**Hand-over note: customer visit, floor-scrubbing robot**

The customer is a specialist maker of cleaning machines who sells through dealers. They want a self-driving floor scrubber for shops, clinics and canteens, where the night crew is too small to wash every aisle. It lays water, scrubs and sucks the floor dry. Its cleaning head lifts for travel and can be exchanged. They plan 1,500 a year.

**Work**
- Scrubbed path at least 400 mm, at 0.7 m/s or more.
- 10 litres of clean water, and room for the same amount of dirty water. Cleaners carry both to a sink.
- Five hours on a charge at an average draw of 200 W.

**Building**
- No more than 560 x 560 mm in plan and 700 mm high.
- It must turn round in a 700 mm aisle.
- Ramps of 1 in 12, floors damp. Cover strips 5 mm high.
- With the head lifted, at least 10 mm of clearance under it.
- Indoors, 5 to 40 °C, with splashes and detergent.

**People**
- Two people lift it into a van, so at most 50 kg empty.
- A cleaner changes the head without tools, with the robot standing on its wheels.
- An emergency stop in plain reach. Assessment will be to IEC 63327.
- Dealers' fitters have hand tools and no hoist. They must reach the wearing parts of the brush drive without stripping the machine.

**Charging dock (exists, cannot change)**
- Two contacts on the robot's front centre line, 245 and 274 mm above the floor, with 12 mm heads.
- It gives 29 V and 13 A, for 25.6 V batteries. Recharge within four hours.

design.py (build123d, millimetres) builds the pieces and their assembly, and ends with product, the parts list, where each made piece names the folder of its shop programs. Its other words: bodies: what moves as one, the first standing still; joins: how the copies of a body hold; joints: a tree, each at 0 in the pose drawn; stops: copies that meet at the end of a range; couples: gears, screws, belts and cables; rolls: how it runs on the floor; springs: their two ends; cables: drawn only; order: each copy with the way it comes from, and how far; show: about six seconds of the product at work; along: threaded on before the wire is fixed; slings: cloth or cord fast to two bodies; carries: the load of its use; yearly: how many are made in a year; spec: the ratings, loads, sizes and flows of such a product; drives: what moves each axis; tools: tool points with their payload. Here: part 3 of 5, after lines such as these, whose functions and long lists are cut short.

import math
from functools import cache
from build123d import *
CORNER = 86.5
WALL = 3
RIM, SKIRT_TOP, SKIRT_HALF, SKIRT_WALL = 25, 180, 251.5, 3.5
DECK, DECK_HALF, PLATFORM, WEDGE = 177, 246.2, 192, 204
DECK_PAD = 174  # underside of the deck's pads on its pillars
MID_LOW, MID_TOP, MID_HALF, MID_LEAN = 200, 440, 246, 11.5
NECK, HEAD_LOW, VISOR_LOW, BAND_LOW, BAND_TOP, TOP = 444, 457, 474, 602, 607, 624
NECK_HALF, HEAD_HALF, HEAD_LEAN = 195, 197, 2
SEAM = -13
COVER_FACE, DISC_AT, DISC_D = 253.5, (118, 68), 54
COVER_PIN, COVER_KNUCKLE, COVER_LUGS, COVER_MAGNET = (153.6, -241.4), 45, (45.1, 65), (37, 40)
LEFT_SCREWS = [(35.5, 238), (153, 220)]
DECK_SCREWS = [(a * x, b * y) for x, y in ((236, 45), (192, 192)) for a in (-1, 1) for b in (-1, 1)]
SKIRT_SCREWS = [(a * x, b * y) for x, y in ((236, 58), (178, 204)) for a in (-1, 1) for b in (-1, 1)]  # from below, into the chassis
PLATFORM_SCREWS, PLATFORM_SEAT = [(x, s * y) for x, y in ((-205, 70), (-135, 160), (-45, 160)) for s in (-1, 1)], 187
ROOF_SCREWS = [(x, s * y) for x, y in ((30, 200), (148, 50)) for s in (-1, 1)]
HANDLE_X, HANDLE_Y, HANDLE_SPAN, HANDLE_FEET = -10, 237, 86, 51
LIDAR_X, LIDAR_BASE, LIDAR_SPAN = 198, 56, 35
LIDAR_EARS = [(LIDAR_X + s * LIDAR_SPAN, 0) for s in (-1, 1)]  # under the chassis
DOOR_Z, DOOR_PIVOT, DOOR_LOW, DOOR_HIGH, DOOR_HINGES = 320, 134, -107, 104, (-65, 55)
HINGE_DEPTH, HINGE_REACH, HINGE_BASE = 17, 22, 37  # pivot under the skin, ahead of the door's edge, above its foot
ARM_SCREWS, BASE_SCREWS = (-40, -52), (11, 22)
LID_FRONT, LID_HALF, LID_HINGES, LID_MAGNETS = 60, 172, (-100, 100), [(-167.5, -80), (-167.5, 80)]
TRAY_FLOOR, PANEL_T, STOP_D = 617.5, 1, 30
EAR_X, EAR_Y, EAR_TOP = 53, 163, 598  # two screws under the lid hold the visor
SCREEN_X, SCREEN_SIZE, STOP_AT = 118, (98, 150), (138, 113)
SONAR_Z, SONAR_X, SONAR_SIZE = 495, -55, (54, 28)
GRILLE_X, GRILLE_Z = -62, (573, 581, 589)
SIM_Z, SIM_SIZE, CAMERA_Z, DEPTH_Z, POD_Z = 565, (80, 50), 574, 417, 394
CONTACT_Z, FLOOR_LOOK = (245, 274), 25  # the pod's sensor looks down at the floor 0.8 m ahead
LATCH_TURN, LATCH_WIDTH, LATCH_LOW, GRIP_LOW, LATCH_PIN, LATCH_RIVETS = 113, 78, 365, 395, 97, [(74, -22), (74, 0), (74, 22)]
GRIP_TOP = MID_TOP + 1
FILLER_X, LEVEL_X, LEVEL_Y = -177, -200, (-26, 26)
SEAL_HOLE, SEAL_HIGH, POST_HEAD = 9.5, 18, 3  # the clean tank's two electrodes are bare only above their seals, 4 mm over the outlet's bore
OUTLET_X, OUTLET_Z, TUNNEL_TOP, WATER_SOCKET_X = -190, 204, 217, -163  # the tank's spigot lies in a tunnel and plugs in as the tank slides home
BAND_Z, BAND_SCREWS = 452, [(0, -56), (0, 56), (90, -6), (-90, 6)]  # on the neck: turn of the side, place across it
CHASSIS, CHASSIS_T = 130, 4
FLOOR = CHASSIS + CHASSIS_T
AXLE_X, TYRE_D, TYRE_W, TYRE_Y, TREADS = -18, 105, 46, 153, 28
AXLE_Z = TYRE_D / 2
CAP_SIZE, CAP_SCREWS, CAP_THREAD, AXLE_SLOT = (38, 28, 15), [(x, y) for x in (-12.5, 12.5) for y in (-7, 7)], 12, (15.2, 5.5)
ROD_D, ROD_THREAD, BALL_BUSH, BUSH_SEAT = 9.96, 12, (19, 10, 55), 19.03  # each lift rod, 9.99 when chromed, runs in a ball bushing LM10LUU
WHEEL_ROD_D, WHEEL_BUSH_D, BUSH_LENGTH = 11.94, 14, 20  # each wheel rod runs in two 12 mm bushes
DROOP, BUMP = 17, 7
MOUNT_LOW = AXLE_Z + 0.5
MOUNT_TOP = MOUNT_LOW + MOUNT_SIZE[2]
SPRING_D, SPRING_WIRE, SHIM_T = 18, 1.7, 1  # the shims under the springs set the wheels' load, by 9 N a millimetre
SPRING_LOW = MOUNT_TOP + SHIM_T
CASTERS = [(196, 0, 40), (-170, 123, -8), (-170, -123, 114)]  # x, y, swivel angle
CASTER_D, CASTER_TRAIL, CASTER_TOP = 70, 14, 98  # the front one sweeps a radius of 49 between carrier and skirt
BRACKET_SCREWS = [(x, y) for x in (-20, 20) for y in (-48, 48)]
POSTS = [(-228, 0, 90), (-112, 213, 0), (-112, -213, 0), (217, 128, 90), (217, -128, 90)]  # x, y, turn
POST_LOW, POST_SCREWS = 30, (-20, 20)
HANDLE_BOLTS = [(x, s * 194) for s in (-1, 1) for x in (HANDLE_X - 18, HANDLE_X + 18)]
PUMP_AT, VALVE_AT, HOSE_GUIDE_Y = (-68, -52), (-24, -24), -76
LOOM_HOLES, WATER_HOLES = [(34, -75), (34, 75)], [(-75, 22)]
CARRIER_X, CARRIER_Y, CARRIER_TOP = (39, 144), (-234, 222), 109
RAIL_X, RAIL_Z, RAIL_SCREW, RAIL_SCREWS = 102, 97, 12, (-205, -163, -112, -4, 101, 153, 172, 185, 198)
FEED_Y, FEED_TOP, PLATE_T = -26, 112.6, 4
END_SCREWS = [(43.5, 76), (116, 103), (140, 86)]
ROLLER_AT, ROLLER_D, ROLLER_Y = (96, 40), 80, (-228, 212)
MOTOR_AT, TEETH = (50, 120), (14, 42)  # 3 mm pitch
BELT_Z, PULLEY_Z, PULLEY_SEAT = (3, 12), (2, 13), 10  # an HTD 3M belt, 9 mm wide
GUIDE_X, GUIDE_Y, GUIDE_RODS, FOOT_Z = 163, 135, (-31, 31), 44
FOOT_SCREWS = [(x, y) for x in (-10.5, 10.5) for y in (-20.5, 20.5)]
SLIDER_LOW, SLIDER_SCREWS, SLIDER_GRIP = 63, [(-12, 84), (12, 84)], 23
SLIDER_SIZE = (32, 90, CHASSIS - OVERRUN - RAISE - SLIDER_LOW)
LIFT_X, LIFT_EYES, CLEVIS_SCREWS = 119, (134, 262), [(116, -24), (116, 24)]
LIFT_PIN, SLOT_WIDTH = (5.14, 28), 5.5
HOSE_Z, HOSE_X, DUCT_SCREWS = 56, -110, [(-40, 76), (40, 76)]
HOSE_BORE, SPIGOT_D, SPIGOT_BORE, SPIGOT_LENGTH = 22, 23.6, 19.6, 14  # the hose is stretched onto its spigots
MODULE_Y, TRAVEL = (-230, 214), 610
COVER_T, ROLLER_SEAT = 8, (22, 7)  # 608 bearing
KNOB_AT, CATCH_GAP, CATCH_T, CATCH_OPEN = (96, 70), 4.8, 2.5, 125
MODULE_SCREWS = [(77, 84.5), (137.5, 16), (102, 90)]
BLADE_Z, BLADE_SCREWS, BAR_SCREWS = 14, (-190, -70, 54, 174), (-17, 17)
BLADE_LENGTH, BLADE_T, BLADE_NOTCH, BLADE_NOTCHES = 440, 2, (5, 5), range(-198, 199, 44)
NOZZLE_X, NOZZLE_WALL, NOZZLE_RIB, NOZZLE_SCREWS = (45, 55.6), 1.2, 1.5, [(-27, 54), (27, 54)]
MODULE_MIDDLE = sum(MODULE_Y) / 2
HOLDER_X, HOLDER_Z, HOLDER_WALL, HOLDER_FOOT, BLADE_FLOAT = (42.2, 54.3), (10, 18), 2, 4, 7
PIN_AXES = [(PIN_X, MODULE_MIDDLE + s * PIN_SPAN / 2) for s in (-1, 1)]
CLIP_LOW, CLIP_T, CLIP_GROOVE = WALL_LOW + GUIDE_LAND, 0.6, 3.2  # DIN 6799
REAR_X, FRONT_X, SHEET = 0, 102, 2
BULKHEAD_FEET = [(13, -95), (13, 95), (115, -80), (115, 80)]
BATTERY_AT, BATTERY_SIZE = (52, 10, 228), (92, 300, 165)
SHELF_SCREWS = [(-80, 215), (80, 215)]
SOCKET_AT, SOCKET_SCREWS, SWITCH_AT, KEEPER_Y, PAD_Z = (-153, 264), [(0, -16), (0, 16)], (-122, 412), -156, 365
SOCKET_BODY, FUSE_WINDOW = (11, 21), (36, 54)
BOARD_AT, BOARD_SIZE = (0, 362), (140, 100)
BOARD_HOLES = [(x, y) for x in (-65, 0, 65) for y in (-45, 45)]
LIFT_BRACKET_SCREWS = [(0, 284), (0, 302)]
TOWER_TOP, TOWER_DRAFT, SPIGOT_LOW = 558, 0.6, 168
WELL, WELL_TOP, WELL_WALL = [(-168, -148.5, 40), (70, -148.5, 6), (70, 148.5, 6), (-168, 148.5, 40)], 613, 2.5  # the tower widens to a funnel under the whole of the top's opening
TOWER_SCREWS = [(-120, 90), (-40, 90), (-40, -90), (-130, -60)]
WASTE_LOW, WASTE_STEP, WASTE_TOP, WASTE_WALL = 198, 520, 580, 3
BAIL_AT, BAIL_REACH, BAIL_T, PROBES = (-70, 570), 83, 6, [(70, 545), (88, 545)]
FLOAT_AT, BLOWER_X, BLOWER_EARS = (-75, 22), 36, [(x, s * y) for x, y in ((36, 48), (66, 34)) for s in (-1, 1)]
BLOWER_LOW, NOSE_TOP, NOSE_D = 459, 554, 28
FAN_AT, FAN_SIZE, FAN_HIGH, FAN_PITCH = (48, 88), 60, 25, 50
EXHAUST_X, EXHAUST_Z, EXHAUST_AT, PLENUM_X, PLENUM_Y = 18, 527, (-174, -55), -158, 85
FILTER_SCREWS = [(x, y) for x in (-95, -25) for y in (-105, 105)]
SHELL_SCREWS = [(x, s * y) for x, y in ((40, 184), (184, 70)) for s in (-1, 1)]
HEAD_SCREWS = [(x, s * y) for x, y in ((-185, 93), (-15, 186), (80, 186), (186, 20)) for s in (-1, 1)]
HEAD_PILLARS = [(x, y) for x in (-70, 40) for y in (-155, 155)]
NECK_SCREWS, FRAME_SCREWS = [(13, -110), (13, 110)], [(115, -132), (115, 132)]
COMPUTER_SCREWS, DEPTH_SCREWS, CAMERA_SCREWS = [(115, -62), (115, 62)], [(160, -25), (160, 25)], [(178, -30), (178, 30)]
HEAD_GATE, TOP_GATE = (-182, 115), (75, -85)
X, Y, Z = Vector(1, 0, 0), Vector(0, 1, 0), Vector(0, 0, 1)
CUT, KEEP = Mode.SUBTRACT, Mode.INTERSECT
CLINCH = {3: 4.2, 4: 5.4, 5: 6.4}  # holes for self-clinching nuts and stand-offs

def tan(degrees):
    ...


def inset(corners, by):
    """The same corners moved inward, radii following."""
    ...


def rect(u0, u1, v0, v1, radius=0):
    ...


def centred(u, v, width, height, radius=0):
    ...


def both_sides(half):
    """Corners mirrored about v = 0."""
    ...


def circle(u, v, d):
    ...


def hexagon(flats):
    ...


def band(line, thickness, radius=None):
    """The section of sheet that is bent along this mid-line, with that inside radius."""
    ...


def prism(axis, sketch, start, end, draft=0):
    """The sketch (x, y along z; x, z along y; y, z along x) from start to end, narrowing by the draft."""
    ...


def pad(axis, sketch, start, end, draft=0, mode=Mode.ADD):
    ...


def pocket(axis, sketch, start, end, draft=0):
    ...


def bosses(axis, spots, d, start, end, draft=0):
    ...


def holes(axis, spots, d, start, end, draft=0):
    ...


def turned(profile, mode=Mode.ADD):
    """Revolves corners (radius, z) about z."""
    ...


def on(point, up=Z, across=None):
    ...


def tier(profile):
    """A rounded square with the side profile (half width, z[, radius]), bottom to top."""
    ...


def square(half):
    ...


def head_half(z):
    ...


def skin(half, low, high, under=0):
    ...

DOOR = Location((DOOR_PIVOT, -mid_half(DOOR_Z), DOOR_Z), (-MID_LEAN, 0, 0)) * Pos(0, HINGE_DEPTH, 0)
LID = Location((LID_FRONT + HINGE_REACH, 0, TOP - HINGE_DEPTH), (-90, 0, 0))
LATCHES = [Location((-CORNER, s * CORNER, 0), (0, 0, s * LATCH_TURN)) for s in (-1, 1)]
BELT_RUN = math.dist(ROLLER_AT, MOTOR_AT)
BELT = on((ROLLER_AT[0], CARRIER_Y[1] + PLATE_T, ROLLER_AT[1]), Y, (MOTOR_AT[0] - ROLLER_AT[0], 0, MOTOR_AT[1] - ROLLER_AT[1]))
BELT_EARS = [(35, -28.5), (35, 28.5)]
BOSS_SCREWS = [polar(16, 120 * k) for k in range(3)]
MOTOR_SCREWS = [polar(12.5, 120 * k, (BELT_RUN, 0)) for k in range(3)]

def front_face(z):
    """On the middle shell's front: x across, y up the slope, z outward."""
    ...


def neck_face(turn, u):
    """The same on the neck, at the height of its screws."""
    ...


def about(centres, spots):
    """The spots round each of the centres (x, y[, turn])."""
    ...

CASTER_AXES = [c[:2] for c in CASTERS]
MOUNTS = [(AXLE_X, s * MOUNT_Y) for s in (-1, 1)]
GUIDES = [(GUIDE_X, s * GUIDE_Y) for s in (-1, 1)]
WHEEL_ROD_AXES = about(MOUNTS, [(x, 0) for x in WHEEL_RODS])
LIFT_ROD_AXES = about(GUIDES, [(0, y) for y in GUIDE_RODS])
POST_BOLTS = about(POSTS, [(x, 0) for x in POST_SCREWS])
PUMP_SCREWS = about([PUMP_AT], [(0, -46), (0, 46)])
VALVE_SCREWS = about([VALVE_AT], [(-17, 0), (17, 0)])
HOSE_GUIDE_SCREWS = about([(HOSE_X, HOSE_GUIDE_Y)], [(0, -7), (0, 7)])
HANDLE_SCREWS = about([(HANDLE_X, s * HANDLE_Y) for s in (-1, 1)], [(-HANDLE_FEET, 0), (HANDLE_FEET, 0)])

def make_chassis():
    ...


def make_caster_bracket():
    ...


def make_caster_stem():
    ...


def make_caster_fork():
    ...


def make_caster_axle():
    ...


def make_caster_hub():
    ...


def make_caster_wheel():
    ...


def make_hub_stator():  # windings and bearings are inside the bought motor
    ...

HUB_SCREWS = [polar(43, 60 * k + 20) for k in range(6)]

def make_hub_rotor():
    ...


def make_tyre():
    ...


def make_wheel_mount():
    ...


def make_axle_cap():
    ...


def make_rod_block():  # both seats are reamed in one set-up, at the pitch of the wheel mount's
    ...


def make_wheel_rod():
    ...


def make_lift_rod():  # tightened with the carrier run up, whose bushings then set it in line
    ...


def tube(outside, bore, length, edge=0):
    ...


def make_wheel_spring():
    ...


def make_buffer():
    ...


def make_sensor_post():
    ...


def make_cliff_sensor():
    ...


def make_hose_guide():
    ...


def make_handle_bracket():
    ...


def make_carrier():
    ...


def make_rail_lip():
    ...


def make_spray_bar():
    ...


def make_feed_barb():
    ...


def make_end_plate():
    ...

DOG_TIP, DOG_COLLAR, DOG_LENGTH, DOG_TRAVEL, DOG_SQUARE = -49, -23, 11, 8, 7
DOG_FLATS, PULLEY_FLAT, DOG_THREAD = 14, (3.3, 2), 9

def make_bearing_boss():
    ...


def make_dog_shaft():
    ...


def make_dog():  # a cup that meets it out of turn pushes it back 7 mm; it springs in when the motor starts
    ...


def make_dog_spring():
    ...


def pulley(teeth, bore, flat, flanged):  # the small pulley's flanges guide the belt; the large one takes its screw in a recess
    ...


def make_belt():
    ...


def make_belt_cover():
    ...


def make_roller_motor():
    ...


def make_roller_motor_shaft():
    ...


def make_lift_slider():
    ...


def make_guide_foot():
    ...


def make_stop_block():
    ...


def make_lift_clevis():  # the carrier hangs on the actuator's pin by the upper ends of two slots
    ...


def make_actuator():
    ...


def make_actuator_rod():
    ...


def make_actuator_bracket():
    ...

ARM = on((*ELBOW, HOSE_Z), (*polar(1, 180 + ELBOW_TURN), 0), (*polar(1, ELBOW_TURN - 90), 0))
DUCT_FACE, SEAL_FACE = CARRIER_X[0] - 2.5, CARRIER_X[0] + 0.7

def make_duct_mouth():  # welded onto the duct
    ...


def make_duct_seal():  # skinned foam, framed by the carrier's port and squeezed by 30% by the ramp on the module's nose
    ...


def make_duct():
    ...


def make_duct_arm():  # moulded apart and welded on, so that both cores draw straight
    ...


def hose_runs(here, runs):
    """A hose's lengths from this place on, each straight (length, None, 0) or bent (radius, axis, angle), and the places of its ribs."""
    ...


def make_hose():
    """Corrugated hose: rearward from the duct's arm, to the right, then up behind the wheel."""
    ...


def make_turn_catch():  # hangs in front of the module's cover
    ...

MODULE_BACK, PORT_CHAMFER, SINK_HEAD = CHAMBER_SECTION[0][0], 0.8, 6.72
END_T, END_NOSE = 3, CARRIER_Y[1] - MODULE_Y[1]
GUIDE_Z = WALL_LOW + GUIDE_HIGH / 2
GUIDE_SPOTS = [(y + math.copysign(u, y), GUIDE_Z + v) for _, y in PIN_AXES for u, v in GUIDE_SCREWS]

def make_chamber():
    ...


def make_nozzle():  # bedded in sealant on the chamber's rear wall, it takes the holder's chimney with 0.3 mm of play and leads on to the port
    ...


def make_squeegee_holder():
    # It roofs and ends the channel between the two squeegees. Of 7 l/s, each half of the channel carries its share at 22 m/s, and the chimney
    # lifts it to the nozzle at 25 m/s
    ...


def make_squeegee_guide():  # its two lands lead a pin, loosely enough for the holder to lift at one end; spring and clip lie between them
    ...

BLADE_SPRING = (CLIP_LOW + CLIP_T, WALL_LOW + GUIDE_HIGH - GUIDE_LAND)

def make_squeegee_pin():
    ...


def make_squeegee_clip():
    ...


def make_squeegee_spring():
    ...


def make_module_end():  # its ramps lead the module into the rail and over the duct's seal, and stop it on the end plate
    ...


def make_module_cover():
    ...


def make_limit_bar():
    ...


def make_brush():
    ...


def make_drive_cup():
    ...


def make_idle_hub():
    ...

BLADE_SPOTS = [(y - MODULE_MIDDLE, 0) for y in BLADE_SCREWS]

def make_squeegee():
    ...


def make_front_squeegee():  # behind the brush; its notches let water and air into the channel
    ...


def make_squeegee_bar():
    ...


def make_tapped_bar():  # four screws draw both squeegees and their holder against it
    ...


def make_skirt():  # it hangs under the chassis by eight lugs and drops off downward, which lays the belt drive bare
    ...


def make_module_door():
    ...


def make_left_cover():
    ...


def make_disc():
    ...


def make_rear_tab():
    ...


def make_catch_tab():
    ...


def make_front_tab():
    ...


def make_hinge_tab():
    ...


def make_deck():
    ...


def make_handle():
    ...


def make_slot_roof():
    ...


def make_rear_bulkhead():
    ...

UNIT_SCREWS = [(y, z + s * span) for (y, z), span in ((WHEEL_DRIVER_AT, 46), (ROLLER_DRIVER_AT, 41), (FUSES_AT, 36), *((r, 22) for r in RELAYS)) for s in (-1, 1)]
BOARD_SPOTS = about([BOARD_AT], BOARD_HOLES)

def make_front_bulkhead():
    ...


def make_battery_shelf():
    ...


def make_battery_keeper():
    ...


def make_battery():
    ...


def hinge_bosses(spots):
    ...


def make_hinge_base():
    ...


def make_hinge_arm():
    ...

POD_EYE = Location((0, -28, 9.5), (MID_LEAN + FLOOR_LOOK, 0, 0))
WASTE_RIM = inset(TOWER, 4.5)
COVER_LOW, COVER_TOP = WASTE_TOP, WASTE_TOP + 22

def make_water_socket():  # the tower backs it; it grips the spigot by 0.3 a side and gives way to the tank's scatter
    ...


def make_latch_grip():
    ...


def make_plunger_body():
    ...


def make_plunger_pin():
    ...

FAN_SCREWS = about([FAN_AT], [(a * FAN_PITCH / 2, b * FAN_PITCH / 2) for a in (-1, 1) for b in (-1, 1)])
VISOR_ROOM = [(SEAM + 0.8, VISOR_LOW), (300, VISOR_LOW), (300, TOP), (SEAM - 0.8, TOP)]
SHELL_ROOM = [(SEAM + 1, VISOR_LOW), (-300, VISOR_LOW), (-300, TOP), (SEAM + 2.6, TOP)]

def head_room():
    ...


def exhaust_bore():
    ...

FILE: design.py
def make_head_shell():
    with BuildPart() as part:
        add(skin(head_half, HEAD_LOW, BAND_LOW))
        add(head_room(), mode=CUT)
        pocket("z", square(179), HEAD_LOW, HEAD_LOW + WALL)
        pad("z", rect(-182, PLENUM_X + 1.5, -PLENUM_Y - 1.5, PLENUM_Y + 1.5), HEAD_LOW, HEAD_LOW + WALL)  # roofs the neck's pen
        pad("z", circle(*EXHAUST_AT, SPIGOT_D), HEAD_LOW + WALL, HEAD_LOW + WALL + SPIGOT_LENGTH, 0.6)
        add(exhaust_bore(), mode=CUT)
        for turn, u in BAND_SCREWS:  # lugs inside the neck
            add(prism("z", rect(NECK_HALF - WALL - 6, NECK_HALF - WALL - 0.02, u - 3.5, u + 3.5), HEAD_LOW, BAND_Z - 4, 1).moved(Rot(0, 0, turn)))
            add(prism("z", circle(0, 0, 2.3), -WALL + 1, -WALL - 7).moved(neck_face(turn, u)), mode=CUT)
        for x, y in SHELL_SCREWS:  # with the visor off, a driver reaches the middle shell's screws
            pocket("z", centred(x, y, 12, 12, 3), HEAD_LOW, HEAD_LOW + WALL)
        for s in (-1, 1):  # the visor's seam runs on down to the neck
            add(prism("z", centred(SEAM + 0.8, s * 200, 1.6, 20), HEAD_LOW, VISOR_LOW, 0.6) - skin(head_half, HEAD_LOW - 1, VISOR_LOW + 1, 0.6), mode=CUT)
        pocket("y", VISOR_ROOM, -300, 300)
        holes("z", HEAD_SCREWS, 3.8, HEAD_LOW, HEAD_LOW + WALL)
        holes("z", [HEAD_GATE], 8, HEAD_LOW, HEAD_LOW + WALL)  # the sprue is drilled out
        pocket("y", centred(SONAR_X, SONAR_Z, *SONAR_SIZE, 14), -300, 300)
        for z in GRILLE_Z:
            pocket("y", centred(GRILLE_X, z, 40, 4, 2), -300, 300)
        pocket("x", centred(0, SONAR_Z, *SONAR_SIZE, 14), -180, -300)
        pocket("x", centred(0, SIM_Z, *SIM_SIZE, 8), -180, -300)
    return part.part


CAMERA_OPENING = centred(0, CAMERA_Z, 84, 22, 11)


def make_visor():
    with BuildPart() as part:
        add(skin(head_half, VISOR_LOW, BAND_LOW))
        add(head_room(), mode=CUT)
        pocket("y", SHELL_ROOM, -300, 300)
        pocket("x", CAMERA_OPENING, 180, 300)
    return part.part


def make_visor_ear():
    wall = lambda z: (head_half(z) - WALL - 1.05, z)
    with BuildPart() as part:
        pad("x", band([(EAR_Y - 9, EAR_TOP - 1), wall(EAR_TOP - 1), wall(EAR_TOP - 24)], SHEET), -8, 8)
        holes("z", [(0, EAR_Y)], CLINCH[4], EAR_TOP - SHEET, EAR_TOP)
    return part.part


def make_camera_window():
    with BuildPart() as part:
        pad("z", centred(0, 0, 94, 30, 15), 0, 1)
    return part.part


def make_sim_flap():
    with BuildPart() as part:
        pad("z", inset(centred(0, 0, *SIM_SIZE, 8), -0.4), -WALL, 0)
        pad("z", inset(centred(0, 0, *SIM_SIZE, 8), -1.6), 0, 0.8)  # lip
        pocket("z", centred(0, -21, 14, 3, 1.4), 0, 0.8)  # nail nick
    return part.part


def make_light_band():
    half = head_half(BAND_LOW)
    with BuildPart() as part:
        add(tier([(half - 3.4, BAND_LOW - 3), (half - 3.3, BAND_LOW), (half, BAND_LOW), (half + 0.1, BAND_TOP)]))
        pocket("z", rect(SEAM - 10, 300, -300, 300), BAND_LOW - 3, BAND_LOW)  # the spigot is left off where the visor slides in
        add(tier([(half - 5.6, BAND_LOW - 4), (half - 5.4, BAND_LOW + 2), (half - 3, BAND_LOW + 2), (half - 2.9, BAND_TOP + 1)]), mode=CUT)
    return part.part


def lid_plan(grow):
    r = LID_HALF - CORNER + grow
    return both_sides([(-LID_HALF - grow, LID_HALF + grow, r), (LID_FRONT + grow, LID_HALF + grow, 1 + grow / 2)])


TOP_OPENING, DRIP_LOW = both_sides([(-163, 143, 35), (LID_FRONT + 1, 143, 2)]), WELL_TOP - 4

PANEL_PLAN = both_sides([(LID_FRONT + 1.2, LID_HALF), (LID_HALF, LID_HALF, LID_HALF - CORNER)])
VISOR_SCREWS = [(EAR_X, -EAR_Y), (EAR_X, EAR_Y)]


def top_body(w):
    half = head_half(BAND_TOP) - w
    with BuildPart() as part:
        add(tier([(half, BAND_TOP), (half - 1, TOP - w, 14 - w)]))
        pocket("z", lid_plan(1 + w), TOP - w, TRAY_FLOOR - w, 1)
    return part.part


def hinge_gates():
    return [prism("z", centred(LID_FRONT + 2, y, 10.2, 18.2), DRIP_LOW, TRAY_FLOOR + 0.5, 1) for y in LID_HINGES]


def make_top():
    with BuildPart() as part:
        add(top_body(0))
        add(top_body(WALL), mode=CUT)
        pad("z", inset(TOP_OPENING, -1.2), TRAY_FLOOR - WALL, DRIP_LOW, 1)  # a drip lip hangs into the tower's funnel
        pocket("z", inset(TOP_OPENING, 0.5), DRIP_LOW, TRAY_FLOOR, 1)
        bosses("z", VISOR_SCREWS, 9.4, TRAY_FLOOR - 1, EAR_TOP, 1)
        holes("z", HEAD_PILLARS, 4.5, TRAY_FLOOR - WALL, TRAY_FLOOR)
        for mouth in (EAR_TOP, TRAY_FLOOR):
            holes("z", VISOR_SCREWS, 4.5 + 2 * abs(mouth - BAND_TOP) * tan(0.6), mouth, BAND_TOP, 0.6)
        pocket("z", inset(PANEL_PLAN, -0.5), TOP - PANEL_T, TOP)
        pocket("z", centred(SCREEN_X, 0, *SCREEN_SIZE, 3), TOP - WALL, TOP)
        holes("z", [STOP_AT], 16.2, TOP - WALL, TOP)  # 16 mm panel button
        holes("z", [TOP_GATE], 8, TOP - WALL, TOP)  # the sprue is drilled out
        add(hinge_gates(), mode=CUT)
        for y in LID_HINGES:  # each hinge passes through a gate, and its screws through a slot
            pocket("z", centred(LID_FRONT + HINGE_REACH + sum(BASE_SCREWS) / 2, y, 22, 10, 4), TOP - WALL, TOP)
    return part.part


def make_screen_panel():  # lies flush in the top, and carries the lid's outline on round the screen
    with BuildPart() as part:
        pad("z", PANEL_PLAN, 0, PANEL_T)
        pocket("z", centred(SCREEN_X, 0, *SCREEN_SIZE, 3), 0, PANEL_T)
        holes("z", [STOP_AT], STOP_D + 0.6, 0, PANEL_T)
    return part.part


LID_RELIEF = [(3 - HINGE_REACH, -1 - HINGE_DEPTH), (3 - HINGE_REACH, WALL - HINGE_DEPTH), (-HINGE_REACH - 3, WALL - HINGE_DEPTH)]


def make_lid():
    with BuildPart() as part:  # in the frame of its hinges
        add(prism("z", lid_plan(0), TOP - WALL, TOP).moved(LID.inverse()))
        add(prism("z", centred(-LID_HALF, 0, 16, 92, 4), TOP - WALL, TOP).moved(LID.inverse()), mode=CUT)  # finger notch
        pocket("z", LID_RELIEF, -200, 200)  # clears the top as it swings
        hinge_bosses(LID_HINGES)
    return part.part


FRAME_TOP = TOP - HINGE_DEPTH - HINGE_BASE


def make_head_frame():
    low, x = NECK + WALL + 1, LID_FRONT + HINGE_REACH
    with BuildPart() as part:
        pad("x", band([(-140, low), (-119, low), (-119, FRAME_TOP - 1), (119, FRAME_TOP - 1), (119, low), (140, low)], SHEET), 78, 126)
        pad("z", rect(120, 186, -40, 40, 4), FRAME_TOP - SHEET, FRAME_TOP)
        holes("z", FRAME_SCREWS, 4.5, low - 1, low + 1)
        holes("z", [(x + u, y) for u in BASE_SCREWS for y in LID_HINGES], CLINCH[4], FRAME_TOP - SHEET, FRAME_TOP)
        holes("z", CAMERA_SCREWS, 3.4, FRAME_TOP - SHEET, FRAME_TOP)
    return part.part


def make_board():
    with BuildPart() as part:
        pad("z", centred(0, 0, *BOARD_SIZE, 3), 0, 1.6)
        holes("z", BOARD_HOLES, 3.2, 0, 1.6)
    return part.part


# ---------------------------------------------------------------- bought units
def block(width, length, height, radius=2, bores=(), d=3, depth=7):
    with BuildPart() as part:
        pad("z", centred(0, 0, width, length, radius), 0, height)
        if bores:
            holes("z", bores, d, 0, depth)
    return part.part


def eared(width, length, height, span, fins=0, ear=2):
    """A case with two screw ears, span from its middle along y."""
    with BuildPart() as part:
        pad("z", centred(0, 0, 14, 2 * span + 10, 3), 0, ear)
        pad("z", centred(0, 0, width, length, 3), 0, height)
        for k in range(fins):
            pocket("z", centred((k - (fins - 1) / 2) * 7, 0, 3.5, length), height - 5, height)
        holes("z", [(0, -span), (0, span)], 4.5, 0, ear)
    return part.part


def revolved(profile):
    with BuildPart() as part:
        turned(profile)
    return part.part


def make_lidar():
    with BuildPart() as part:
        pad("z", centred(0, 0, LIDAR_BASE, LIDAR_BASE, 6), -2, 43)
        pad("z", centred(0, 0, 2 * LIDAR_SPAN + 10, 14, 3), -2, 0)
        turned([(0, 34), (25, 34), (25, 54), (23, 72, 3), (0, 72)])
        holes("z", [(x - LIDAR_X, y) for x, y in LIDAR_EARS], 4.5, -2, 0)
    return part.part


def make_pump():
    with BuildPart() as part:
        add(eared(30, 34, 34, 46))
        pad("y", circle(0, 17, 28), -38, 0)
        pad("y", rect(-15, 15, 2, 34, 5), 0, 34)
        bosses("y", [(-7, 24), (7, 24)], 6, 34, 42)
    return part.part


def make_blower():  # the motor below, bare and cooled by its own slots; above it the impeller
    high, r = NOSE_TOP - BLOWER_LOW, NOSE_D / 2
    with BuildPart() as part:
        turned([(0, 0), (32, 0), (32, high - 12, 3), (r, high - 12), (r, high - 1), (r - 1, high), (r - 3, high), (r - 3, high - 16), (0, high - 16)])
        add([prism("z", centred(32, 0, 8, 5), 8, 28).moved(Rot(0, 0, 30 * k)) for k in range(12)], mode=CUT)
        pad("z", both_sides([(-7, 55, 6), (7, 55, 6), (37, 38, 6)]), 0, 2)
        holes("z", [(x - BLOWER_X, y) for x, y in BLOWER_EARS], 4.5, 0, 2)
        outlet = (EXHAUST_X - BLOWER_X, EXHAUST_Z - BLOWER_LOW)
        bosses("y", [outlet], SPIGOT_D, 0, -34 - SPIGOT_LENGTH)
        holes("y", [outlet], SPIGOT_BORE, -10, -34 - SPIGOT_LENGTH)
    return part.part


def make_fan():
    with BuildPart() as part:
        pad("z", centred(0, 0, FAN_SIZE, FAN_SIZE, 4), 0, FAN_HIGH)
        holes("z", [(0, 0)], FAN_SIZE - 3, 0, FAN_HIGH)
        holes("z", [(x - FAN_AT[0], y - FAN_AT[1]) for x, y in FAN_SCREWS], 4.3, 0, FAN_HIGH)
        pad("z", circle(0, 0, 28), 3, FAN_HIGH)
        add([prism("z", rect(10, FAN_SIZE / 2 - 1, -1.5, 1.5), FAN_HIGH - 3, FAN_HIGH).moved(Rot(0, 0, 90 * k)) for k in range(4)])
        add([prism("x", band([(-5, 6), (5, 18)], 1.2), 10, 27).moved(Rot(0, 0, 360 / 7 * k)) for k in range(7)])
    return part.part


def make_exhaust_hose():  # from the blower round the right of the tower to the neck's rear vents
    round_tower, bend, drop = -EXHAUST_AT[0] - CORNER, 30, EXHAUST_AT[1] + CORNER
    lengths, _ = hose_runs(on((EXHAUST_X, -34, EXHAUST_Z), -Y, X), [
        (CORNER + round_tower - bend - 34, None, 0), (bend, -Z, 90), (EXHAUST_X - bend + CORNER, None, 0), (round_tower, -Z, 90), (drop, -X, 90),
        (EXHAUST_Z - drop - HEAD_LOW - WALL - 1, None, 0)])
    with BuildPart() as part:
        add(lengths)
    return part.part


def make_fuse_block():  # its fuses face the battery bay and its terminals the drivers
    with BuildPart() as part:
        add(eared(44, 60, 30, 36, ear=4))
        pad("z", inset(centred(0, 0, *FUSE_WINDOW, 3), 0.5), -SHEET, 0)
    return part.part


def make_ring_lug():
    with BuildPart() as part:
        pad("z", circle(0, 0, 14), 0, 1)
        pad("z", rect(-12, 0, -2.5, 2.5), 0, 1)
        pad("x", circle(0, 2.8, 5.4), -22, -10)
        holes("z", [(0, 0)], 8.4, 0, 1)
    return part.part


def make_sonar():
    with BuildPart() as part:
        pad("z", inset(centred(0, 0, *SONAR_SIZE, 14), 0.04), -14, 0.4)
        for s in (-1, 1):
            add(prism("z", circle(13 * s, 0, 21), -0.8, 1) - prism("z", circle(13 * s, 0, 18), -0.8, 1), mode=CUT)
    return part.part


def make_screen():
    with BuildPart() as part:
        pad("z", centred(0, 0, SCREEN_SIZE[0] + 6, SCREEN_SIZE[1] + 6, 6), 0, 0.8)
        pad("z", centred(0, 0, SCREEN_SIZE[0] - 2.4, SCREEN_SIZE[1] - 2.4, 3), -11, 0)
    return part.part


def spacer(d, length, flats):
    with BuildPart() as part:
        pad("z", hexagon(flats), 0, length)
        pad("z", circle(0, 0, d), -1.5 * d, 0)
        holes("z", [(0, 0)], d, length, length - min(length - 1, 10))
    return part.part


def screw(kind, d, length):
    head, high = {"button": {3: (5.7, 1.65), 4: (7.6, 2.2), 5: (9.5, 2.75), 6: (10.5, 3.3)}, "cap": {4: (7, 4), 5: (8.5, 5)},
                  "tapping": {2.9: (5.5, 2.4), 3.5: (6.6, 2.9)}}[kind][d]
    r, tip = d / 2, (0.8 if kind == "tapping" else 0.12) * d
    crown = {"button": [(head / 2, 0.2 * high), (0.42 * head, 0.62 * high), (0.26 * head, high)], "cap": [(head / 2, high - 0.4), (head / 2 - 0.4, high)],
             "tapping": [(head / 2, 0.55 * high), (0.33 * head, high)]}[kind]
    with BuildPart() as part:
        turned([(0, -length), (0.1 * d if kind == "tapping" else r - tip, -length), (r, tip - length), (r, 0), (head / 2, 0), *crown, (0, high)])
        pocket("z", hexagon((0.8 if kind == "cap" else 0.62) * d), high, 0.45 * high)
    return part.part


def countersunk(d, length):
    with BuildPart() as part:
        turned([(0, -length), (0.38 * d, -length), (d / 2, 0.12 * d - length), (d / 2, -0.62 * d), (1.12 * d, 0), (0, 0)])
        pocket("z", hexagon(0.66 * d), 0, -0.4 * d)
    return part.part


def clinch_nut(d, outside):
    return revolved([(d / 2, -0.9), (CLINCH[d] / 2, -0.9), (CLINCH[d] / 2, 0), (outside / 2, 0), (outside / 2, 2), (d / 2, 2)])


def blind_rivet(grip, bulge):
    """A 4 mm rivet as set."""
    return revolved([(0, 1), (3.4, 1), (4, 0), (2, 0), (2, -grip), (bulge / 2, -grip), (bulge / 2, -grip - 1.5), (2, -grip - 2.5), (2, -grip - 4), (0, -grip - 4)])


def make_battery_socket():
    with BuildPart() as part:
        pad("z", centred(0, 0, 18, 41, 4), 0, 3)
        pad("z", centred(0, 0, *SOCKET_BODY, 1), -SHEET, 12)
        holes("z", SOCKET_SCREWS, 3, 0, 3)
    return part.part


def make_rocker_switch():
    with BuildPart() as part:
        for width, height, low, high in ((7.8, 4.8, -17.1, -11), (19, 12.7, -11, 0), (21, 15, 0, 2)):
            pad("z", centred(0, 0, width, height), low, high)
        pad("y", [(-8.3, 2), (8.3, 2), (8.3, 5.1), (-8.3, 3.1)], -5, 5)
    return part.part


def nut(d, flats, height):
    with BuildPart() as part:
        pad("z", hexagon(flats), 0, height)
        holes("z", [(0, 0)], d, 0, height)
    return part.part


# ---------------------------------------------------------------- where the pieces stand
def seats(axis, spots, level, way=1):
    """A place at each spot on that level, with its z along the axis."""
    point = {"z": lambda u, v: (u, v, level), "y": lambda u, v: (u, level, v), "x": lambda u, v: (level, u, v)}[axis]
    return [on(point(*s), {"x": X, "y": Y, "z": Z}[axis] * way, Y if axis == "x" else X) for s in spots]


HERE = Location()
FLIP = Rot(180, 0, 0)
OUT = Pos(0, -TRAVEL, 0)
PANEL = FRONT_X + SHEET
SWIVELS = [Location((x, y, CASTER_TOP), (0, 0, turn)) for x, y, turn in CASTERS]
CASTER_HUBS = [s * on((CASTER_TRAIL, 0, CASTER_D / 2 - CASTER_TOP), -Y, X) for s in SWIVELS]
HUBS = [on((AXLE_X, s * TYRE_Y, AXLE_Z), Y * s, X) for s in (-1, 1)]
POST_PLACES = [Location((x, y, POST_LOW), (0, 0, turn)) for x, y, turn in POSTS]
SIDES = [Pos(HANDLE_X, 0, 0) * Rot(0, 0, turn) for turn in (180, 0)]
MOTOR = BELT * Pos(BELT_RUN, 0, 0)
ROLLER = OUT * on((ROLLER_AT[0], ROLLER_Y[0], ROLLER_AT[1]), Y, Plane(BELT).x_dir)
BLADES = [OUT * on((x - 0.05 * s, MODULE_MIDDLE, BLADE_Z), X * s, Y) for x, s in zip(HOLDER_X, (-1, 1))]
MODULE_FACE = MODULE_Y[0] - COVER_T
HINGES = [DOOR * Pos(0, 0, z) for z in DOOR_HINGES] + [LID * Pos(0, 0, y) for y in LID_HINGES]
PLUNGERS = [place * Pos(LATCH_PIN, 0, MID_TOP - 36) for place in LATCHES]
BAIL_NUTS = [on((BAIL_AT[0], s * (WASTE_RIM[2][1] - (WASTE_TOP - BAIL_AT[1]) * tan(TOWER_DRAFT) + 0.05), BAIL_AT[1]), Y * s, X) for s in (-1, 1)]
BAIL_PINS = [place * Pos(0, 0, 7.5) for place in BAIL_NUTS]
FLOOR_EYE = front_face(POD_Z) * POD_EYE * FLIP
STUDS = [front_face(z) * Pos(0, 0, -WALL) * FLIP for z in CONTACT_Z]
SONARS = [on((SONAR_X, s * head_half(SONAR_Z), SONAR_Z), Y * s, X) for s in (-1, 1)] + [on((-head_half(SONAR_Z), 0, SONAR_Z), -X, Y)]
PROBE_FACE = WASTE_RIM[2][0] - (WASTE_TOP - PROBES[0][1]) * tan(TOWER_DRAFT) + 0.03
CATCH = on((END_SCREWS[0][0], CARRIER_Y[0], END_SCREWS[0][1]), -Y, X)
SOCKET = on((PANEL, *SOCKET_AT), X, Y)
EARS = [Location((EAR_X, 0, 0), (0, 0, turn)) for turn in (180, 0)]
PILLAR_FOOT = TRAY_FLOOR - WALL - 160
BOARD_FACE = PANEL + 8 + 1.6
LEVEL_TIP = PLATFORM - 1 - POST_HEAD
SEAT = {  # the screws and other small parts of which there are many
    "Bracket screw": seats("z", about(CASTER_AXES, BRACKET_SCREWS), CHASSIS - 3, -1),
    "Rod screw": seats("z", LIFT_ROD_AXES, FLOOR),
    "Rod block screw": seats("z", about(MOUNTS, CAP_SCREWS), CHASSIS, -1),
    "Droop screw": seats("z", WHEEL_ROD_AXES, MOUNT_LOW - DROOP - 1.6, -1),
    "Foot screw": seats("z", LIFT_ROD_AXES, FOOT_Z, -1),
    "Block screw": seats("z", about(GUIDES, FOOT_SCREWS), FOOT_Z, -1),
    "Cap screw": seats("z", about(MOUNTS, CAP_SCREWS), MOUNT_LOW - 1 - CAP_SIZE[2], -1),
    "Hub screw": [hub * place for hub in HUBS for place in seats("z", HUB_SCREWS, 0, -1) + seats("z", HUB_SCREWS, TYRE_W)],
    "Post screw": seats("z", POST_BOLTS, FLOOR),
    "Underside screw": seats("z", PUMP_SCREWS + VALVE_SCREWS + HOSE_GUIDE_SCREWS, CHASSIS - 2, -1),
    "Lidar screw": seats("z", LIDAR_EARS, CHASSIS - 2, -1),
    "Skirt screw": seats("z", SKIRT_SCREWS, CHASSIS - SKIRT_WALL, -1),
    "Handle bracket screw": seats("z", HANDLE_BOLTS, FLOOR + 3),
    "Chassis nut": seats("z", HANDLE_BOLTS, CHASSIS, -1),
    "Handle nut": seats("z", HANDLE_SCREWS, DECK - 3, -1),
    "Wheel bush": [Pos(*at, z) for at in WHEEL_ROD_AXES for z in (MOUNT_LOW, MOUNT_TOP - BUSH_LENGTH)],
    "Spring shim": seats("z", WHEEL_ROD_AXES, MOUNT_TOP),
    "Lift bush": seats("z", LIFT_ROD_AXES, SLIDER_LOW + SLIDER_SIZE[2] - BALL_BUSH[2]),
    "Left cover screw": seats("z", LEFT_SCREWS, RIM, -1),
    "Rail screw": seats("z", [(RAIL_X + s * RAIL_SCREW, y) for s in (-1, 1) for y in RAIL_SCREWS], RAIL_Z - 2, -1),
    "End plate screw": seats("y", END_SCREWS, CARRIER_Y[1] + PLATE_T),
    "Boss screw": [BELT * Pos(*s) for s in BOSS_SCREWS],
    "Motor washer": [BELT * Pos(*s) for s in MOTOR_SCREWS],
    "Motor screw": [BELT * Pos(*s, 0.5) for s in MOTOR_SCREWS],
    "Belt cover screw": [BELT * Pos(*s, 2) for s in BELT_EARS],
    "Slider screw": seats("x", [(g + y, z) for _, g in GUIDES for y, z in SLIDER_SCREWS], CARRIER_X[1] + SLIDER_GRIP),
    "Clevis screw": seats("z", CLEVIS_SCREWS, CARRIER_TOP + SHEET),
    "Duct screw": seats("x", DUCT_SCREWS, DUCT_FACE, -1),
    "Bar plug": [on((RAIL_X, y, 103.3), Y * s) for y, s in zip(CARRIER_Y, (-1, 1))],
    "Module end screw": [OUT * p for p in seats("y", MODULE_SCREWS, MODULE_Y[1] + END_T)],
    "Module cover screw": [OUT * p for p in seats("y", MODULE_SCREWS, MODULE_FACE, -1)],
    "Limit bar screw": [OUT * p for p in seats("y", about([ROLLER_AT], [(x, 0) for x in BAR_SCREWS]), MODULE_FACE - 1.5, -1)],
    "Squeegee screw": [BLADES[0] * Pos(*s, BLADE_T + 1.5) for s in BLADE_SPOTS],
    "Nozzle screw": [OUT * p for p in seats("x", NOZZLE_SCREWS, MODULE_BACK, -1)],
    "Guide screw": [OUT * p for p in seats("x", GUIDE_SPOTS, MODULE_BACK, -1)],
    "Squeegee guide": [OUT * Location((x, y, GUIDE_Z), (180 * (y < 0), 0, 0)) for x, y in PIN_AXES],
    "Squeegee pin": [OUT * p for p in seats("z", PIN_AXES, HOLDER_Z[0])],
    "Squeegee clip": [OUT * p * Rot(0, 0, 180) for p in seats("z", PIN_AXES, CLIP_LOW)],
    "Squeegee spring": [OUT * p for p in seats("z", PIN_AXES, BLADE_SPRING[0])],
    "Deck pillar": seats("z", DECK_SCREWS, FLOOR),
    "Tower pillar": seats("z", TOWER_SCREWS, FLOOR),
    "Platform pillar": seats("z", PLATFORM_SCREWS, FLOOR),
    "Platform screw": seats("z", PLATFORM_SCREWS, PLATFORM_SEAT),
    "Deck screw": seats("z", DECK_SCREWS, SKIRT_TOP),
    "Handle screw": seats("z", HANDLE_SCREWS, SKIRT_TOP + 4.15),
    "Roof screw": seats("z", ROOF_SCREWS, WEDGE + 2),
    "Bulkhead screw": seats("z", BULKHEAD_FEET, FLOOR + SHEET),
    "Shelf screw": seats("x", SHELF_SCREWS, REAR_X, -1) + seats("x", SHELF_SCREWS, PANEL),
    "Shelf nut": seats("x", SHELF_SCREWS, REAR_X + 2 * SHEET) + seats("x", SHELF_SCREWS, FRONT_X - SHEET, -1),
    "Panel screw": seats("x", UNIT_SCREWS, PANEL + 4),
    "Actuator screw": seats("x", LIFT_BRACKET_SCREWS, PANEL + SHEET),
    "Panel nut": seats("x", UNIT_SCREWS + LIFT_BRACKET_SCREWS, FRONT_X, -1),
    "Socket screw": seats("x", about([SOCKET_AT], SOCKET_SCREWS), FRONT_X, -1),
    "Board standoff": seats("x", BOARD_SPOTS, FRONT_X),
    "Neck nut": seats("z", NECK_SCREWS + FRAME_SCREWS + COMPUTER_SCREWS, NECK - SHEET, -1),
    "Hinge nut": [h * on((x, HINGE_BASE + SHEET, 0), Y) for h in HINGES for x in BASE_SCREWS],
    "Ear nut": seats("z", VISOR_SCREWS, EAR_TOP - SHEET, -1),
    "Visor screw": seats("z", VISOR_SCREWS, TRAY_FLOOR),
    "Contact washer": STUDS,
    "Contact nut": [p * Pos(0, 0, z) for z in (1.6, 7.1) for p in STUDS],  # the first holds the stud in the shell; the lug is clamped between the two, metal on metal
    "Ring lug": [p * Pos(0, 0, 5.6) for p in STUDS],
    "Lug washer": [p * Pos(0, 0, 6.6) for p in STUDS],
    "Band screw": [neck_face(*spot) for spot in BAND_SCREWS],
    "Board screw": seats("x", BOARD_SPOTS, BOARD_FACE),
    "Arm screw": [h * on((x, -4.5, 0), Y) for h in HINGES for x in ARM_SCREWS],
    "Hinge screw": [h * on((x, HINGE_BASE - 3, 0), -Y) for h in HINGES for x in BASE_SCREWS],
    "Tower screw": seats("z", TOWER_SCREWS, PLATFORM + WALL),
    "Latch rivet": [place * Pos(*s, GRIP_TOP) for place in LATCHES for s in LATCH_RIVETS],
    "Filter screw": seats("z", FILTER_SCREWS, COVER_TOP + 2.5),
    "Shell screw": seats("z", SHELL_SCREWS, NECK + WALL),
    "Neck screw": seats("z", NECK_SCREWS, NECK + WALL) + seats("z", FRAME_SCREWS + COMPUTER_SCREWS, NECK + WALL + 2),
    "Head screw": seats("z", HEAD_SCREWS, HEAD_LOW + WALL),
    "Depth camera screw": seats("z", DEPTH_SCREWS, NECK + WALL),
    "Camera screw": seats("z", CAMERA_SCREWS, FRAME_TOP - SHEET, -1),
    "Blower mount": seats("z", BLOWER_EARS, NECK + WALL),
    "Mount nut": seats("z", BLOWER_EARS, NECK, -1),
    "Blower screw": seats("z", BLOWER_EARS, BLOWER_LOW + 2),
    "Fan screw": seats("z", FAN_SCREWS, HEAD_LOW + FAN_HIGH),
    "Post seal": seats("z", [(LEVEL_X, y) for y in LEVEL_Y], PLATFORM),
    "Clean post": seats("z", [(LEVEL_X, y) for y in LEVEL_Y], PLATFORM - 1, -1),
    "Pillar insert": seats("z", HEAD_PILLARS, PILLAR_FOOT),
    "Head pillar": seats("z", HEAD_PILLARS, PILLAR_FOOT),
    "Top screw": seats("z", HEAD_PILLARS, TRAY_FLOOR),
}


def placed(name, shape):
    return [place * shape for place in SEAT[name]]


if __name__ == "__main__":
    m3x6, m3x8, m3x10, m3x14 = (screw("button", 3, n) for n in (6, 8, 10, 14))
    m4x6, m4x8, m4x10, m4x12 = (screw("button", 4, n) for n in (6, 8, 10, 12))
    m5x10, m5x16, m6x12, m4_clinch, m5_clinch = screw("button", 5, 10), screw("button", 5, 16), screw("button", 6, 12), clinch_nut(4, 7.9), clinch_nut(5, 8.7)
    st29, st35, st35_long, m5x30 = screw("tapping", 2.9, 9.5), screw("tapping", 3.5, 9.5), screw("tapping", 3.5, 13), screw("cap", 5, 30)
    lock_nut, bush, magnet, m3_washer = nut(5, 8, 6.2), tube(*BALL_BUSH, 0.4), revolved(rect(0, 4, 0, 3)), tube(7, 3.2, 0.5)
    bracket, stem, fork, axle, caster, stem_nut = make_caster_bracket(), make_caster_stem(), make_caster_fork(), make_caster_axle(), make_caster_wheel(), nut(10, 16, 11.4)
    caster_hub, stator, rotor, tyre, mount, cap = make_caster_hub(), make_hub_stator(), make_hub_rotor(), make_tyre(), make_wheel_mount(), make_axle_cap()
    wheel_rod, lift_rod, spring, buffer, washer = make_wheel_rod(), make_lift_rod(), make_wheel_spring(), make_buffer(), tube(18, 6.4, 1.6)
    post, cliff, handle_bracket, handle, rail = make_sensor_post(), make_cliff_sensor(), make_handle_bracket(), make_handle(), make_rail_lip()
    slider, foot, stop_block, inner_ring, outer_ring = make_lift_slider(), make_guide_foot(), make_stop_block(), tube(10.6, 8, 5, 0.3), tube(16, 11.1, 5, 0.3)
    wheel_bush, rod_block, m4_washer = tube(WHEEL_BUSH_D + 0.06, 12, BUSH_LENGTH), make_rod_block(), tube(9, 4.3, 0.8)
    disc, hinge_base, hinge_arm = make_disc(), make_hinge_base(), make_hinge_arm()
    grip, plunger, pin, sonar, relay = make_latch_grip(), make_plunger_body(), make_plunger_pin(), make_sonar(), eared(30, 32, 34, 22, ear=4)
    grommet = revolved([(8.5, -1.5), (10.5, -1.5), (11.2, 0), (11.2, CHASSIS_T), (13, CHASSIS_T), (13, CHASSIS_T + 1.5), (8.5, CHASSIS_T + 1.5)])
    post_bush = revolved([(2.5, -5), (3.8, -5), (4.1, -4), (4.1, 0), (5.5, 0), (5.5, 1), (2.5, 1)])
    m3_sunk, waste_post, level_pin = countersunk(3, 10), blind_rivet(WASTE_WALL + 0.08, 6), revolved([(0, 0), (2.96, 0, 1.5), (2.96, 18), (0, 18)])
    contact, speaker, felt, ear = revolved([(0, -16), (4, -16), (4, 0), (6, 0), (6, 4, 2), (0, 4)]), block(46, 26, 10, 6), block(180, 20, 4), make_visor_ear()
    rivet_nut = revolved([(2.5, 0.5), (5, 0.5), (5, 0), (3.5, 0), (3.5, -3.1), (5, -3.1), (5, -4.5), (3.5, -5.5), (3.5, -14), (0, -14), (0, -12), (2.5, -12)])
    rubber_mount = revolved([(0, -10), (2, -10), (2, 0), (6, 0), (6, 12), (2, 12), (2, 7), (0, 7)])
    assembly = Compound(children=[
        HERE * make_chassis(),  # Chassis-1
        *[p * bracket for p in seats("z", CASTER_AXES, CASTER_TOP)],  # Caster bracket
        *[p * stem for p in SWIVELS],  # Caster stem
        *[p * fork for p in SWIVELS],  # Caster fork
        *[p * axle for p in CASTER_HUBS],  # Caster axle
        *[p * caster_hub for p in CASTER_HUBS],  # Caster hub
        *[p * caster for p in CASTER_HUBS],  # Caster wheel
        *[p * stem_nut for p in seats("z", CASTER_AXES, CASTER_TOP + 3)],  # Caster nut
        *placed("Bracket screw", m4x8),  # Bracket screw
        *[p * wheel_rod for p in seats("z", WHEEL_ROD_AXES, MOUNT_LOW - DROOP)],  # Wheel rod
        *[p * rod_block for p in seats("z", MOUNTS, FLOOR)],  # Rod block
        *placed("Rod block screw", m5x16),  # Rod block screw

        *[p * spring for p in seats("z", WHEEL_ROD_AXES, SPRING_LOW)],  # Wheel spring
        *placed("Spring shim", tube(SPRING_D, 12.1, SHIM_T)),  # Spring shim
        *[p * buffer for p in seats("z", MOUNTS, CHASSIS)],  # Buffer
        *[p * mount for p in seats("z", MOUNTS, MOUNT_LOW)],  # Wheel mount
        *placed("Wheel bush", wheel_bush),  # Wheel bush
        *[p * washer for p in seats("z", WHEEL_ROD_AXES, MOUNT_LOW - DROOP, -1)],  # Droop washer
        *placed("Droop screw", m6x12),  # Droop screw
        *placed("Rod screw", m6x12),  # Rod screw
        *[p * stator for p in HUBS],  # Hub stator
        *[p * rotor for p in HUBS],  # Hub rotor
        *[p * tyre for p in HUBS],  # Tyre
        *placed("Hub screw", m3x6),  # Hub screw
        *[p * cap for p in seats("z", MOUNTS, MOUNT_LOW - 1)],  # Axle cap
        *placed("Cap screw", screw("cap", 5, 25)),  # Cap screw
        *[p * post for p in POST_PLACES],  # Sensor post
        *[p * cliff for p in POST_PLACES],  # Cliff sensor
        *[p * post_bush for p in seats("z", [p[:2] for p in POSTS], FLOOR)],  # Post bush
        *placed("Post screw", m4x12),  # Post screw
        on((*PUMP_AT, CHASSIS), -Z, -X) * make_pump(),  # Pump-1
        on((*VALVE_AT, CHASSIS), -Z, Y) * eared(32, 22, 28, 17),  # Water valve-1
        Pos(HOSE_X, HOSE_GUIDE_Y, CHASSIS) * make_hose_guide(),  # Hose guide-1
        *placed("Underside screw", m4x6),  # Underside screw
        *[p * grommet for p in seats("z", LOOM_HOLES, CHASSIS)],  # Grommet
        Pos(*WATER_HOLES[0], FLOOR) * revolved([(4, -5), (5.8, -5), (6.15, -4), (6.15, 0), (8, 0), (8, 1), (4, 1)]),  # Tube bush-1
        Pos(LIDAR_X, 0, CHASSIS) * make_lidar(),  # Lidar-1
        *placed("Lidar screw", m4x6),  # Lidar screw
        *[p * Pos(0, 0, FLOOR) * handle_bracket for p in SIDES],  # Handle bracket
        *placed("Handle bracket screw", m5x10),  # Handle bracket screw
        *placed("Chassis nut", m5_clinch),  # Chassis nut
        *placed("Handle nut", m5_clinch),  # Handle nut

        HERE * make_carrier(),  # Carrier-1
        Pos(RAIL_X, 0, 100.1) * make_spray_bar(),  # Spray bar-1
        *placed("Bar plug", revolved(rect(0, 2, -8, 0))),  # Bar plug
        Location((RAIL_X, FEED_Y, FEED_TOP), (0, 0, 30)) * make_feed_barb(),  # Feed barb-1
        *[Pos(RAIL_X + s * RAIL_SCREW, 0, RAIL_Z) * rail for s in (-1, 1)],  # Rail lip
        *placed("Rail screw", m3x8),  # Rail screw
        HERE * make_end_plate(),  # End plate-1
        *placed("End plate screw", m4x12),  # End plate screw
        BELT * make_bearing_boss(),  # Bearing boss-1
        *[BELT * Pos(0, 0, z) * outer_ring for z in (-20, -5)],  # Dog bearing outer
        *[BELT * Pos(0, 0, z) * inner_ring for z in (-20, -5)],  # Dog bearing inner
        BELT * Pos(0, 0, -15) * tube(10, 8.1, 10),  # Bearing sleeve-1
        BELT * make_dog_shaft(),  # Dog shaft-1
        BELT * Pos(0, 0, DOG_TIP + DOG_LENGTH) * make_dog_spring(),  # Dog spring-1
        BELT * Pos(0, 0, DOG_TIP) * make_dog(),  # Dog-1
        BELT * Pos(0, 0, DOG_TIP) * FLIP * m4_washer,  # Dog washer-1
        BELT * Pos(0, 0, DOG_TIP - 0.8) * FLIP * m4x8,  # Dog screw-1
        BELT * pulley(TEETH[1], 8.03, PULLEY_FLAT[0] + 0.02, flanged=False),  # Dog pulley-1
        BELT * Pos(0, 0, PULLEY_SEAT) * m4_washer,  # Pulley washer-1
        BELT * Pos(0, 0, PULLEY_SEAT + 0.8) * m4x8,  # Pulley screw-1
        MOTOR * make_roller_motor(),  # Roller motor-1
        MOTOR * make_roller_motor_shaft(),  # Roller motor shaft-1
        MOTOR * pulley(TEETH[0], 5.04, 2.02, flanged=True),  # Motor pulley-1
        *placed("Boss screw", m3x8),  # Boss screw
        *placed("Motor washer", m3_washer),  # Motor washer
        *placed("Motor screw", m3x10),  # Motor screw
        BELT * make_belt(),  # Belt-1
        BELT * make_belt_cover(),  # Belt cover-1
        *placed("Belt cover screw", m3x6),  # Belt cover screw
        *[p * slider for p in seats("z", GUIDES, SLIDER_LOW)],  # Lift slider
        *placed("Lift bush", bush),  # Lift bush
        *placed("Slider screw", screw("cap", 4, 30)),  # Slider screw
        *[p * lift_rod for p in seats("z", LIFT_ROD_AXES, FOOT_Z + 5)],  # Lift rod
        *[p * foot for p in seats("z", GUIDES, FOOT_Z)],  # Guide foot
        *[p * stop_block for p in seats("z", GUIDES, FOOT_Z + 5)],  # Stop block
        *placed("Block screw", m4x10),  # Block screw
        *placed("Foot screw", m6x12),  # Foot screw
        Pos(LIFT_X, 0, CARRIER_TOP) * make_lift_clevis(),  # Lift clevis-1
        *placed("Clevis screw", m4x12),  # Clevis screw
        Pos(LIFT_X, 0, 0) * make_actuator(),  # Actuator-1
        Pos(LIFT_X, 0, 0) * make_actuator_rod(),  # Actuator rod-1
        Pos(PANEL, 0, 0) * make_actuator_bracket(),  # Actuator bracket-1
        on((LIFT_X - 0.5 - LIFT_PIN[1] / 2, 0, LIFT_EYES[0]), X) * tube(LIFT_PIN[0], 3.2, LIFT_PIN[1]),  # Lift pin-1
        on((LIFT_X, 11, LIFT_EYES[1]), Y) * m5x30,  # Eye bolt-1
        on((LIFT_X, -11, LIFT_EYES[1]), -Y) * lock_nut,  # Eye nut-1
        HERE * make_duct(),  # Duct-1
        HERE * make_duct_mouth(),  # Duct mouth-1
        on((SEAL_FACE, 0, 0), X, Y) * make_duct_seal(),  # Duct seal-1
        ARM * make_duct_arm(),  # Duct arm-1
        *placed("Duct screw", m4x10),  # Duct screw
        HERE * make_hose(),  # Hose-1
        CATCH * tube(8, 5.2, CATCH_GAP),  # Catch spacer-1
        CATCH * Pos(0, 0, CATCH_GAP) * make_turn_catch(),  # Turn catch-1
        CATCH * Pos(0, 0, CATCH_GAP + CATCH_T) * tube(10, 5.3, 0.5),  # Catch washer-1
        CATCH * revolved([(0, -8), (2, -8), (2, 0), (2.5, 0), (2.5, 8), (4.5, 8), (4.5, 11, 0.5), (0, 11)]),  # Catch screw-1

        OUT * make_chamber(),  # Chamber-1
        OUT * make_nozzle(),  # Nozzle-1
        *placed("Nozzle screw", m3_sunk),  # Nozzle screw
        OUT * Pos(0, MODULE_Y[1], 0) * make_module_end(),  # Module end-1
        OUT * Pos(0, MODULE_Y[0], 0) * make_module_cover(),  # Module cover-1
        *placed("Module end screw", m3x10),  # Module end screw
        *placed("Module cover screw", m3x14),  # Module cover screw
        ROLLER * make_brush(),  # Brush-1
        ROLLER * make_idle_hub(),  # Idle hub-1
        ROLLER * Pos(0, 0, ROLLER_Y[1] - ROLLER_Y[0]) * make_drive_cup(),  # Drive cup-1
        ROLLER * Pos(0, 0, -10) * tube(22, 13, 7, 0.3),  # Roller bearing outer-1
        ROLLER * Pos(0, 0, -10) * tube(12.5, 8, 7, 0.3),  # Roller bearing inner-1
        ROLLER * Pos(0, 0, -10) * FLIP * m4_washer,  # Stub washer-1
        ROLLER * Pos(0, 0, -10.8) * FLIP * m4x8,  # Stub screw-1
        OUT * on((ROLLER_AT[0], MODULE_FACE, ROLLER_AT[1]), -Y, X) * make_limit_bar(),  # Limit bar-1
        *placed("Limit bar screw", m3x8),  # Limit bar screw
        OUT * on((KNOB_AT[0], MODULE_FACE, KNOB_AT[1]), -Y) * revolved([(0, -6), (1.5, -6), (1.5, 0), (3, 0), (3, 5), (6, 5), (6, 7.5), (0, 7.5)]),  # Module knob-1
        *placed("Squeegee guide", make_squeegee_guide()),  # Squeegee guide
        *placed("Guide screw", m3_sunk),  # Guide screw
        OUT * make_squeegee_holder(),  # Squeegee holder-1
        *placed("Squeegee pin", make_squeegee_pin()),  # Squeegee pin
        *placed("Squeegee clip", make_squeegee_clip()),  # Squeegee clip
        *placed("Squeegee spring", make_squeegee_spring()),  # Squeegee spring
        BLADES[0] * make_squeegee(),  # Squeegee-1
        BLADES[1] * make_front_squeegee(),  # Front squeegee-1
        BLADES[0] * Pos(0, 0, BLADE_T) * make_squeegee_bar(),  # Squeegee bar-1
        BLADES[1] * Pos(0, 0, BLADE_T) * make_tapped_bar(),  # Tapped bar-1
        *placed("Squeegee screw", screw("button", 3, 20)),  # Squeegee screw

        *placed("Deck pillar", spacer(4, DECK_PAD - FLOOR, 7)),  # Deck pillar
        *placed("Tower pillar", spacer(4, PLATFORM - WALL - FLOOR, 7)),  # Tower pillar
        *placed("Platform pillar", spacer(4, PLATFORM_SEAT - WALL - FLOOR, 7)),  # Platform pillar
        HERE * make_skirt(),  # Skirt-1
        *placed("Skirt screw", m4x8),  # Skirt screw
        HERE * make_rear_tab(),  # Rear tab-1
        on((0, SKIRT_WALL - SKIRT_HALF + 0.05, RIM), (0, 1, -tan(1)), X) * FLIP * Pos(0, 0, -SHEET) * make_catch_tab(),  # Catch tab-1
        HERE * make_front_tab(),  # Front tab-1
        HERE * make_hinge_tab(),  # Hinge tab-1
        Pos(*COVER_PIN, RIM) * revolved(rect(0, 2, 0, 45)),  # Door pin-1
        HERE * make_module_door(),  # Module door-1
        HERE * make_left_cover(),  # Left cover-1
        *placed("Left cover screw", st29),  # Left cover screw
        *[on((DISC_AT[0], s * (COVER_FACE - 1), DISC_AT[1]), Y * s, X) * disc for s in (-1, 1)],  # Disc
        on((COVER_MAGNET[0], 2.5 - COVER_FACE, COVER_MAGNET[1]), Y) * revolved(rect(0, 3, 0, 3)),  # Cover magnet-1
        HERE * make_deck(),  # Deck-1
        *placed("Deck screw", m4x12),  # Deck screw
        *placed("Platform screw", m4x10),  # Platform screw
        *[p * Pos(0, HANDLE_Y, SKIRT_TOP) * handle for p in SIDES],  # Handle
        *placed("Handle screw", m5x16),  # Handle screw
        Pos(WATER_SOCKET_X, 0, PLATFORM) * make_water_socket(),  # Water socket-1
        *[p * level_pin for p in seats("z", [(LEVEL_X, y) for y in LEVEL_Y], LEVEL_TIP, -1) + seats("x", PROBES, PROBE_FACE + 1)],  # Level pin
        HERE * make_slot_roof(),  # Slot roof-1
        *placed("Roof screw", st35),  # Roof screw

        HERE * make_rear_bulkhead(),  # Rear bulkhead-1
        HERE * make_front_bulkhead(),  # Front bulkhead-1
        *placed("Bulkhead screw", m4x6),  # Bulkhead screw
        *placed("Panel nut", m4_clinch),  # Panel nut
        *placed("Neck nut", m4_clinch),  # Neck nut
        *placed("Hinge nut", m4_clinch),  # Hinge nut
        *[on((x, BATTERY_AT[1], PAD_Z), X * s, Y) * felt for x, s in ((REAR_X + SHEET, 1), (FRONT_X, -1))],  # Battery pad
        HERE * make_battery_shelf(),  # Battery shelf-1
        on((BATTERY_AT[0], KEEPER_Y, BATTERY_AT[2] - SHEET), -Z) * m5_clinch,  # Keeper nut-1
        *placed("Shelf nut", m4_clinch),  # Shelf nut
        *placed("Shelf screw", m4x6),  # Shelf screw
        Pos(*BATTERY_AT) * make_battery(),  # Battery-1
        Pos(BATTERY_AT[0], KEEPER_Y, BATTERY_AT[2]) * make_battery_keeper(),  # Battery keeper-1
        Pos(BATTERY_AT[0], KEEPER_Y, BATTERY_AT[2] + SHEET) * revolved([(0, -8), (2.5, -8), (2.5, 0), (5, 0), (5, 7), (10, 7), (10, 11.5), (0, 11.5)]),  # Thumb screw-1
        SOCKET * make_battery_socket(),  # Battery socket-1
        *placed("Socket screw", m3x6),  # Socket screw
